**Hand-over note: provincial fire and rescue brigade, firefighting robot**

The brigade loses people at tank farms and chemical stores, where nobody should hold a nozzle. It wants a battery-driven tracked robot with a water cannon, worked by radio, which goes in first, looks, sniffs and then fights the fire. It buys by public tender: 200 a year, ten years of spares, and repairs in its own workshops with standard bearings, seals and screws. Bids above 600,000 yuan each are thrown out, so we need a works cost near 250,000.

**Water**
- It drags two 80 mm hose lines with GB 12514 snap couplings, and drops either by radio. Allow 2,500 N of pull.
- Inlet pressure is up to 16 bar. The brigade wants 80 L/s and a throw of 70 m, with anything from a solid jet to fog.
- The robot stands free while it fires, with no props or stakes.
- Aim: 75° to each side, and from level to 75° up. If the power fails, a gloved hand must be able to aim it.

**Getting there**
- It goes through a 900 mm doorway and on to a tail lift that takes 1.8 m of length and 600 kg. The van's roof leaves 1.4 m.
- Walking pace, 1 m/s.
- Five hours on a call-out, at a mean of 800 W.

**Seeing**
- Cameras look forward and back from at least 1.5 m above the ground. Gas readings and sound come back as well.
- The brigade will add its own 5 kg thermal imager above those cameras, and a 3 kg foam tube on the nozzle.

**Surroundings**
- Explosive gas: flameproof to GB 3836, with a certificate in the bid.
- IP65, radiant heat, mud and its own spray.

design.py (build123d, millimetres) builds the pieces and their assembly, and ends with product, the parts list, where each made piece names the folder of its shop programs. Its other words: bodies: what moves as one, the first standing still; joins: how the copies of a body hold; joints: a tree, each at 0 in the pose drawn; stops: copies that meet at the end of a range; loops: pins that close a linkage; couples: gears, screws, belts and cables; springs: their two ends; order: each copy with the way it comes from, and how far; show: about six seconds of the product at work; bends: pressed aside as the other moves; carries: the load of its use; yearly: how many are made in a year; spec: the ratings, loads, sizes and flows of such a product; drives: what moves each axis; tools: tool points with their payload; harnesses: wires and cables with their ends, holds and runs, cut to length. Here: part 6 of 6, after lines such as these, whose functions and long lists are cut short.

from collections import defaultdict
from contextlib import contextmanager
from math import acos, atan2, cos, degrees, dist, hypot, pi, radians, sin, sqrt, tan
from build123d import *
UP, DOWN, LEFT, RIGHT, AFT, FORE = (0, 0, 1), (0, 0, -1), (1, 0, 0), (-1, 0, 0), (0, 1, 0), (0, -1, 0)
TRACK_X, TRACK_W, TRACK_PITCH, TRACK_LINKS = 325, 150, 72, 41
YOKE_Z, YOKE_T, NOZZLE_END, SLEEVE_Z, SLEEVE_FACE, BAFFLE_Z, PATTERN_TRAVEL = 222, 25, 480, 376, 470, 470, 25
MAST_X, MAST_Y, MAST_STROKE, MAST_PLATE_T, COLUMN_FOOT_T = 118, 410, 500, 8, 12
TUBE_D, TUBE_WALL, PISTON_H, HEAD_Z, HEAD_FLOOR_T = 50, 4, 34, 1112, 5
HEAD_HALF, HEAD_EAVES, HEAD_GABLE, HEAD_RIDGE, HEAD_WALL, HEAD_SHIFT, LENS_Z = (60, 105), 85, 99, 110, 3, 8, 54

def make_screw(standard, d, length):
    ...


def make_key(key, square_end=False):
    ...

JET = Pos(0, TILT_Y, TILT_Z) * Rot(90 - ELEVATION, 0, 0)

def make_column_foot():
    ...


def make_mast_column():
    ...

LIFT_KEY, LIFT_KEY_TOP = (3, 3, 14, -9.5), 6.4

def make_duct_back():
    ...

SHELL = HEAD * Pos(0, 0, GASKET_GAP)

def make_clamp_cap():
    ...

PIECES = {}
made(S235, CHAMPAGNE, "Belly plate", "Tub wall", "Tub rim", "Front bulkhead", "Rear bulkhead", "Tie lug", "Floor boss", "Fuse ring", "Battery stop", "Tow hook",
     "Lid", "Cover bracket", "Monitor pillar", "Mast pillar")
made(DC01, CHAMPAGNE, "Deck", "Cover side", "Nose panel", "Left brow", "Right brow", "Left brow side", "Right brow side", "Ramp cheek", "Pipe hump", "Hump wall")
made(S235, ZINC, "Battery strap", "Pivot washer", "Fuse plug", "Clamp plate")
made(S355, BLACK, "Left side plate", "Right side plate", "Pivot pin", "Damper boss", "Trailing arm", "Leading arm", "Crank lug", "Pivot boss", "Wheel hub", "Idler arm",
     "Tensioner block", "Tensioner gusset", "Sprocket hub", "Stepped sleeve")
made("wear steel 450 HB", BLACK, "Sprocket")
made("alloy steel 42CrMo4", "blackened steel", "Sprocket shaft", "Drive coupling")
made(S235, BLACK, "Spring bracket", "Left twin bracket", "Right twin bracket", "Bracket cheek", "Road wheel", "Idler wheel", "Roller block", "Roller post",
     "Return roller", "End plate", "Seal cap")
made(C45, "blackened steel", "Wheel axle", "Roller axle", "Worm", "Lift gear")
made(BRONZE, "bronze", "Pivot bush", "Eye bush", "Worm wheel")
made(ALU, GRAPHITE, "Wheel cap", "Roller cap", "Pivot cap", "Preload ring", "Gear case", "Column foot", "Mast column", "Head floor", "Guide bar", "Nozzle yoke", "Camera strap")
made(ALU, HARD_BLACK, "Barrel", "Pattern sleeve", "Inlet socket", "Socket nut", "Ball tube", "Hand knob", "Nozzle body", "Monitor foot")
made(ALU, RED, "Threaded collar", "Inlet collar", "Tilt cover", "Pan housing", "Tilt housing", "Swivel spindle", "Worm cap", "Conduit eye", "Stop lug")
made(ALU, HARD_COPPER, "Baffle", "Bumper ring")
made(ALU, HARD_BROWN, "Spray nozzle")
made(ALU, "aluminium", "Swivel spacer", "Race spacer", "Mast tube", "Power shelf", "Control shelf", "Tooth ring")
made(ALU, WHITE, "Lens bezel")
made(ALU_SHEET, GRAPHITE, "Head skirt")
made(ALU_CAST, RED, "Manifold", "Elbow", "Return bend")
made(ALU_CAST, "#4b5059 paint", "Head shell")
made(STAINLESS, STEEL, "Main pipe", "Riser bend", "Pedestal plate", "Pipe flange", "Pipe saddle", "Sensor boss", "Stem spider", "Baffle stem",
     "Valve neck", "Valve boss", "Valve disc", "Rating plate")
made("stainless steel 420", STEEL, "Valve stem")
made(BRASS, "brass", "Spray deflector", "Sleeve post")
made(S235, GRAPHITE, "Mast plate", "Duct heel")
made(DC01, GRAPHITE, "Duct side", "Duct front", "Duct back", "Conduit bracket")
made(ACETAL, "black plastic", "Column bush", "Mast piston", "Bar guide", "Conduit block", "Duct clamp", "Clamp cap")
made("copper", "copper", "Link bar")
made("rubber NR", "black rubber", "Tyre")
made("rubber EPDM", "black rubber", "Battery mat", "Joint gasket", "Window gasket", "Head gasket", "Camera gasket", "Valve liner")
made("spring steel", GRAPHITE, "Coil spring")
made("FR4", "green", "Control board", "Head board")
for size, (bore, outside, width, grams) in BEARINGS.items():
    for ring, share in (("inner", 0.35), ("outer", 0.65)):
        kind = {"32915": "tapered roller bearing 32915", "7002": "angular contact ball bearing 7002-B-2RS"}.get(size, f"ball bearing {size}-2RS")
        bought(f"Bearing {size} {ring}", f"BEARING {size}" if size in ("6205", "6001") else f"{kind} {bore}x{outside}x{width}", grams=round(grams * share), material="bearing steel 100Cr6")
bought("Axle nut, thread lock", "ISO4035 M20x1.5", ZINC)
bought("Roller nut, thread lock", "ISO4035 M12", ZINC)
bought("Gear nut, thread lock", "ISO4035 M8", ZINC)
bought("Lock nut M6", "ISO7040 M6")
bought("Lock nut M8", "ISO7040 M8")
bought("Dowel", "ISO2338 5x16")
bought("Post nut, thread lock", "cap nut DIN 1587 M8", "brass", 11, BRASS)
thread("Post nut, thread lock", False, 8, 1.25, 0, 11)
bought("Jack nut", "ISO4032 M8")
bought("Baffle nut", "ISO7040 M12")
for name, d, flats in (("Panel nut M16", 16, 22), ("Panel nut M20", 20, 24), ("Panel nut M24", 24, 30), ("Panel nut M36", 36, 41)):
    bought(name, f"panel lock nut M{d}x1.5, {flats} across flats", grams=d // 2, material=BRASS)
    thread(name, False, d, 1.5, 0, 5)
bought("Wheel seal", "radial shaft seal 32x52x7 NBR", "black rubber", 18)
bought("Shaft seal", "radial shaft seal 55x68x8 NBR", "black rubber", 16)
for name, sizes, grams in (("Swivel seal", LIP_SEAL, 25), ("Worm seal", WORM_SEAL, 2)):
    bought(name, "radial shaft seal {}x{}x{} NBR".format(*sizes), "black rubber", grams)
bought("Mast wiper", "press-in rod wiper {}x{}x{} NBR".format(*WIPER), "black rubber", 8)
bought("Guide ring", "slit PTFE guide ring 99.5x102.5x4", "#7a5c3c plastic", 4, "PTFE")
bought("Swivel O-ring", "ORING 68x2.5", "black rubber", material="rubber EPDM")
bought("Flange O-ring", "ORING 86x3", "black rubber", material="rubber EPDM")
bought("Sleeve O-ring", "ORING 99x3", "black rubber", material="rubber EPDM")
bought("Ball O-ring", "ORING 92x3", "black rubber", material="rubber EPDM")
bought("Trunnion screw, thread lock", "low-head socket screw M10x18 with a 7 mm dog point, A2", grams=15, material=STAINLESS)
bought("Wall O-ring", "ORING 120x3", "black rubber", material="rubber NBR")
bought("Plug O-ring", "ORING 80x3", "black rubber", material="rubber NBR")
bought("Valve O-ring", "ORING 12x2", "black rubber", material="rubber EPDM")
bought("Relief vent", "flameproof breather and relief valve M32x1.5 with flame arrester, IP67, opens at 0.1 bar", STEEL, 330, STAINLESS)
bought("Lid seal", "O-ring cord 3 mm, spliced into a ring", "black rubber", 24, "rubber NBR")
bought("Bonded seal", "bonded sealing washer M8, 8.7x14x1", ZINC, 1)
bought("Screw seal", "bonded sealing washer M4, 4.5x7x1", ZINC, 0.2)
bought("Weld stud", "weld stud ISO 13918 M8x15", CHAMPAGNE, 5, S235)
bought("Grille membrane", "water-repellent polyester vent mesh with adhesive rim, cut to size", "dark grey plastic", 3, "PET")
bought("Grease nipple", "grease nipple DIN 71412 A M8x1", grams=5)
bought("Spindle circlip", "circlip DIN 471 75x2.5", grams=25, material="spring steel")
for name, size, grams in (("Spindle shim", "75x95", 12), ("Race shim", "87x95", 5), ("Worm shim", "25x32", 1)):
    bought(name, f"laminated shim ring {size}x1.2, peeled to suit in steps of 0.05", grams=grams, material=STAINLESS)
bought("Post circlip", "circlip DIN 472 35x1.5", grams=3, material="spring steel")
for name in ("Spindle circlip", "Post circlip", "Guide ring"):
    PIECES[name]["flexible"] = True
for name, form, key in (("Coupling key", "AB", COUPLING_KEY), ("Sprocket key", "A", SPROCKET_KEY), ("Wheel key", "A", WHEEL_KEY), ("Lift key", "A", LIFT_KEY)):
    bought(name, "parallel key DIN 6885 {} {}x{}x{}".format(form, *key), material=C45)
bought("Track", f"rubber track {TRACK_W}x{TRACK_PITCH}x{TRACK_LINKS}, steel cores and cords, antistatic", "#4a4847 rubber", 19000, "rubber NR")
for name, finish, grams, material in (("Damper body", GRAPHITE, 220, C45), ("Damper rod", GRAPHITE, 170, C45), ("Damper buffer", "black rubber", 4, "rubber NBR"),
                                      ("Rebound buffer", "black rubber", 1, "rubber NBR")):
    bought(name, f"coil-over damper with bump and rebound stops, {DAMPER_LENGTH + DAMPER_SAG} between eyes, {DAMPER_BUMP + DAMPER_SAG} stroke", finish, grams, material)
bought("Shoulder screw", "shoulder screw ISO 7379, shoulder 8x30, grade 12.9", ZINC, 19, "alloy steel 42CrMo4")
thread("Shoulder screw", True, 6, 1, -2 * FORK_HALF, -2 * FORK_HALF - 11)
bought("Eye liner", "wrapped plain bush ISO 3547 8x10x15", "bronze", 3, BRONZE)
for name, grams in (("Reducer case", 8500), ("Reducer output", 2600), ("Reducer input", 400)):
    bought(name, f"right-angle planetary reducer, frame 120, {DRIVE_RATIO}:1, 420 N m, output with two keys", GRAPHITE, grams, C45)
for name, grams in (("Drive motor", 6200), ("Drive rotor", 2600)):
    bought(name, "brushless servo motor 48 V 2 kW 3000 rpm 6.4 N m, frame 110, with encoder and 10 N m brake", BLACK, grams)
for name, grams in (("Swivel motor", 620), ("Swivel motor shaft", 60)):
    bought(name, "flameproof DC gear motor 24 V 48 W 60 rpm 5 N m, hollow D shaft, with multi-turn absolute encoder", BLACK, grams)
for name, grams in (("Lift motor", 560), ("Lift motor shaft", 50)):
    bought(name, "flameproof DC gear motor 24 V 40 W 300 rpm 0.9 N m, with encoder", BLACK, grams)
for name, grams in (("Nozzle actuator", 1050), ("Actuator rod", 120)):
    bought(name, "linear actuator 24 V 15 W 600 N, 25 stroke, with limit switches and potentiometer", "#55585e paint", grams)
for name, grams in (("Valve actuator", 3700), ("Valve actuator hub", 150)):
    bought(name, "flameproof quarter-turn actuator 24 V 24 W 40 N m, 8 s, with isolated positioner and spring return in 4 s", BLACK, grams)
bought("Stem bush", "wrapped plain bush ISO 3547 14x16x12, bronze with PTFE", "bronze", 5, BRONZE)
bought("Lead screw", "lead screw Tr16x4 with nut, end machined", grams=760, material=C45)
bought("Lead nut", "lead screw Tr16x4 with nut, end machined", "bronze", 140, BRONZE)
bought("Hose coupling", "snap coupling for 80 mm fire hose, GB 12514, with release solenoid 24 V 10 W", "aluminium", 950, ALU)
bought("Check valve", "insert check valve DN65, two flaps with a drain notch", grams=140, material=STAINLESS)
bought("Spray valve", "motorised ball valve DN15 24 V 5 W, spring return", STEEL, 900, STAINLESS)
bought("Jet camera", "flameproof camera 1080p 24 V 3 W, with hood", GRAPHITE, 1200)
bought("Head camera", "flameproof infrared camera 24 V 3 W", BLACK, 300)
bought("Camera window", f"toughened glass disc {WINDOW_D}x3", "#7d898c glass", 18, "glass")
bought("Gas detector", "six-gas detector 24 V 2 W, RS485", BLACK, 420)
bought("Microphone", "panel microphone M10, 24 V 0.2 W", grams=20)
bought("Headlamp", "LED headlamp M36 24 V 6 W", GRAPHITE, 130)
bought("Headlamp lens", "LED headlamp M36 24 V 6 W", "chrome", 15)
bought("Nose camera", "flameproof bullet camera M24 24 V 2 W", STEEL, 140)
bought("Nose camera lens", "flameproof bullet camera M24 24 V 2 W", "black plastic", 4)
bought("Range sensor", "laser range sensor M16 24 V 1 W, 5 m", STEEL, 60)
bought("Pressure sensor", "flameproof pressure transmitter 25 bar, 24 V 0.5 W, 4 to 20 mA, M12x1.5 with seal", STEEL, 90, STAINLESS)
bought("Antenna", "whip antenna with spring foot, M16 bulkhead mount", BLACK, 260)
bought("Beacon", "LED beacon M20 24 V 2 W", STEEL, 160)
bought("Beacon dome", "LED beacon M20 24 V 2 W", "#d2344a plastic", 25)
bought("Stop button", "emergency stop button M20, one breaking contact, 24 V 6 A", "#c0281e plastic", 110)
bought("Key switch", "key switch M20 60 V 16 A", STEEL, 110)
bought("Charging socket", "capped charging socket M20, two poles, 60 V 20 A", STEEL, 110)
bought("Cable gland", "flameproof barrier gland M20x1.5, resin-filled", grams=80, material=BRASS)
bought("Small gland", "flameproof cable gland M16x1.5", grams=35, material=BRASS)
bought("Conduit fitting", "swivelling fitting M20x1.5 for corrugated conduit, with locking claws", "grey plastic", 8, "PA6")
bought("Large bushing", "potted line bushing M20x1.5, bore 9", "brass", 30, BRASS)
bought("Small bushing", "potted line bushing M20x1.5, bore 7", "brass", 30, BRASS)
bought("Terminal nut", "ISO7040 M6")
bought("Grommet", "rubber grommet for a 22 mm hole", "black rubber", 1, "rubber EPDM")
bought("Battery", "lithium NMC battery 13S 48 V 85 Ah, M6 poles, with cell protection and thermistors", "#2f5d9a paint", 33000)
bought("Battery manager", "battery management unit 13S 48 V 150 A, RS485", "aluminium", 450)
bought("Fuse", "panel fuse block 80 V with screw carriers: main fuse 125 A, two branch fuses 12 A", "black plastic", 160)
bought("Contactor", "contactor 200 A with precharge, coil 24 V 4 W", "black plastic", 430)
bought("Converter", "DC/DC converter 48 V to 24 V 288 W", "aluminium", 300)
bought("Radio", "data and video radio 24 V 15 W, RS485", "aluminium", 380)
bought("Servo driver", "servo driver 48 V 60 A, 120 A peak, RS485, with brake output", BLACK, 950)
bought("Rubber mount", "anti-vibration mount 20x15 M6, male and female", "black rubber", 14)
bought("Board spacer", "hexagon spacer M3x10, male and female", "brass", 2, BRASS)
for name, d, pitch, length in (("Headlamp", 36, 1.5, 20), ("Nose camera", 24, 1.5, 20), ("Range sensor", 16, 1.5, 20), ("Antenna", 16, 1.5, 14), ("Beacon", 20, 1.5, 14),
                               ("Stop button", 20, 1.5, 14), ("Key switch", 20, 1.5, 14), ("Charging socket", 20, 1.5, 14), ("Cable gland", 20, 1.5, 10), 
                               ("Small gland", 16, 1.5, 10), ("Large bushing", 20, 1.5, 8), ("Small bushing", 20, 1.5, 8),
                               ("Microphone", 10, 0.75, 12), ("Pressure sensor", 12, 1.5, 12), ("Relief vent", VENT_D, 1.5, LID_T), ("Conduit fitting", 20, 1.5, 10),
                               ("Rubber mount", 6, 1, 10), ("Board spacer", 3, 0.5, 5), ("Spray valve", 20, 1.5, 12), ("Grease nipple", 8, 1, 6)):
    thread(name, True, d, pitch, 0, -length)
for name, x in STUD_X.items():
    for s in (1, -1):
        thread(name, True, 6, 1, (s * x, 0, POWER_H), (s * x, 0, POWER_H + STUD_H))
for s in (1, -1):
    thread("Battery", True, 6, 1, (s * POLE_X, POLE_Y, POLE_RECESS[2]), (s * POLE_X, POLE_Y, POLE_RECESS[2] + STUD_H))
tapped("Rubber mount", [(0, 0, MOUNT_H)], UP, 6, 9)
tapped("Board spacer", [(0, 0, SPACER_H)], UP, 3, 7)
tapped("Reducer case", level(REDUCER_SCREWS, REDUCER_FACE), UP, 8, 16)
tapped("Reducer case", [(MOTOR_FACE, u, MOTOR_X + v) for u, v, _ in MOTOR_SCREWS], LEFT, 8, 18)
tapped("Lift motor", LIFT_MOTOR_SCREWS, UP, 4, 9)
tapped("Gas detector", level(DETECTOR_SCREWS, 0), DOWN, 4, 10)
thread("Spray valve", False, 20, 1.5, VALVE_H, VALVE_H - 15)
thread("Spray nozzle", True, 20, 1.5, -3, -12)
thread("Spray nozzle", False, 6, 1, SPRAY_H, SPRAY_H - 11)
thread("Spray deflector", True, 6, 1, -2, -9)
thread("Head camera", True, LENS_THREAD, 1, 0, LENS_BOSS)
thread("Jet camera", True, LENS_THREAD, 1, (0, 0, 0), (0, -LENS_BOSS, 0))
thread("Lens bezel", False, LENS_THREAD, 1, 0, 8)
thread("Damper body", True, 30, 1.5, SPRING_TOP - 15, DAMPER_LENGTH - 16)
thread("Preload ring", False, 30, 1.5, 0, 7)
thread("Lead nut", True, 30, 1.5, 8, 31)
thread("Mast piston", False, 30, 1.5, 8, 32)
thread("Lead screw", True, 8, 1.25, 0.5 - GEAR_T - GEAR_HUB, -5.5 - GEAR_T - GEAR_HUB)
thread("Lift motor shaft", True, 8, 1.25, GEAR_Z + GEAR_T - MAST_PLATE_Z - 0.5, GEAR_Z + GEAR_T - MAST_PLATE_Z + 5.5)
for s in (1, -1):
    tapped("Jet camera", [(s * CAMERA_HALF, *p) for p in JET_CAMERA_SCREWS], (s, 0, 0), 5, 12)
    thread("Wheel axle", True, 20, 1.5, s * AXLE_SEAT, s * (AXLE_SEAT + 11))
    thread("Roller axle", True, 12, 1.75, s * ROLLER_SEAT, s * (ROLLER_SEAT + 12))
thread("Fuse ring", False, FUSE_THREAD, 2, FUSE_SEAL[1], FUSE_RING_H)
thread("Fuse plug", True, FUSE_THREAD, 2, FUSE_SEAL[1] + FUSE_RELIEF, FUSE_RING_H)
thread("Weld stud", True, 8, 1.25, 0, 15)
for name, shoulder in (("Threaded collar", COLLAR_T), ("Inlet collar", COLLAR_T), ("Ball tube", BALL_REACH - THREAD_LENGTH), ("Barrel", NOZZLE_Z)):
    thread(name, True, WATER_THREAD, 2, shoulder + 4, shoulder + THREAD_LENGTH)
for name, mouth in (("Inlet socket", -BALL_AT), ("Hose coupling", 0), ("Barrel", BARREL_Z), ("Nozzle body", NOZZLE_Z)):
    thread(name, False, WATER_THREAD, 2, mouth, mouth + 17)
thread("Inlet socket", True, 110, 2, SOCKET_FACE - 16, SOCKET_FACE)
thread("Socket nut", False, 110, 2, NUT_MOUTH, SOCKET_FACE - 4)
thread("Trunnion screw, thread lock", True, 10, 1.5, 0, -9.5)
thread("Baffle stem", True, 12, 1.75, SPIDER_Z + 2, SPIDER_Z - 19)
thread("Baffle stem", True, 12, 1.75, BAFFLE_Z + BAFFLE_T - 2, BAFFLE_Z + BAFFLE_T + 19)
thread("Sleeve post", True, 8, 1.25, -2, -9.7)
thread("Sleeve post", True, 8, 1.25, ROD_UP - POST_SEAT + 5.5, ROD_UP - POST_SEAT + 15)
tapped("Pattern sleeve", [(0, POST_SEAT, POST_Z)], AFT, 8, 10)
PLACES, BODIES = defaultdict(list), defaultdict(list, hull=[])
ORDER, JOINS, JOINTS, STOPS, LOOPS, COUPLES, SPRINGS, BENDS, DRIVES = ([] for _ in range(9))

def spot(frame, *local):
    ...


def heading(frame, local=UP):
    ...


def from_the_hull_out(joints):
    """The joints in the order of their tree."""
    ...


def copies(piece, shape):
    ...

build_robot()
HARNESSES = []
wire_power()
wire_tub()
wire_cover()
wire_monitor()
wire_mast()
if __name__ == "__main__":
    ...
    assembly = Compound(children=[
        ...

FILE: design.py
        *copies("Column foot", make_column_foot()),  # Column foot
        *copies("Mast column", make_mast_column()),  # Mast column
        *copies("Button screw M4x5", make_screw("ISO7380", 4, 5)),  # Button screw M4x5
        *copies("Lift key", make_key(LIFT_KEY)),  # Lift key
        *copies("Cap screw M5x55", make_screw("ISO4762", 5, 55)),  # Cap screw M5x55
        *copies("Clamp cap", make_clamp_cap()),  # Clamp cap
        *copies("Duct back", make_duct_back()),  # Duct back
        *copies("Button screw M4x6", make_screw("ISO7380", 4, 6)),  # Button screw M4x6
    ])

MOUTH = spot(JET, 0, 0, NOZZLE_END)
product = {
    "name": "Tracked firefighting robot with water cannon",
    "yearly": 200,
    "pieces": {name: PIECES[name] for name in PLACES},
    "bodies": BODIES, "joins": JOINS, "joints": from_the_hull_out(JOINTS), "stops": STOPS, "loops": LOOPS, "couples": COUPLES, "springs": SPRINGS,
    "bends": BENDS, "drives": DRIVES, "order": ORDER, "harnesses": HARNESSES,
    "tools": [{"on": "Nozzle body-1", "at": MOUTH, "payload_kg": 3},  # a foam tube
              {"on": "Head shell-1", "at": spot(SHELL, 0, 0, HEAD_RIDGE), "payload_kg": 5}],  # a thermal imager
    "carries": [{"on": ["Tow hook-1", "Tow hook-2"], "newtons": 2500, "way": AFT}],
    "spec": {"grams": 540000,
             "size": [None, 2 * TRACK_X + TRACK_W, HEAD_Z + HEAD_RIDGE], "volts": 48, "watts": 4700, "ip": 65, "run_hours": 5,  # watts at full load; hours at the 800 W mean of a call-out
             "loads": [{"on": "Nozzle body-1", "newtons": 3600, "way": heading(JET, DOWN), "at": MOUTH},
                       *[{"in": name, "bar": 16} for name in ("Manifold-1", "Main pipe-1", "Return bend-1", "Barrel-1")]],  # at 80 L/s, 16 bar at the inlets leave about 10 at the nozzle
             "flows": [{"of": "water", "bar": 16, "in": spot(frame, 0, 0, 40), "out": spot(JET, 22, 0, NOZZLE_END - 20), "open": {"main valve": 90}, "shut": {"main valve": 0}}
                       for frame in PLACES["Hose coupling"]]},
    "show": [{"move": {"left sprocket": 360, "right sprocket": 360}, "seconds": 1.4},
             {"move": {"lift": MAST_STROKE, "tilt": 45}, "seconds": 1.4},
             {"move": {"pan": -50, "tilt": 30, "pattern": PATTERN_TRAVEL, "main valve": 90}, "seconds": 1.1},
             {"move": {"pan": 50, "tilt": 16}, "seconds": 1.6},
             {"move": {"pan": 0, "tilt": 0, "pattern": 0, "lift": 0, "main valve": 0}, "seconds": 1.2}],
}
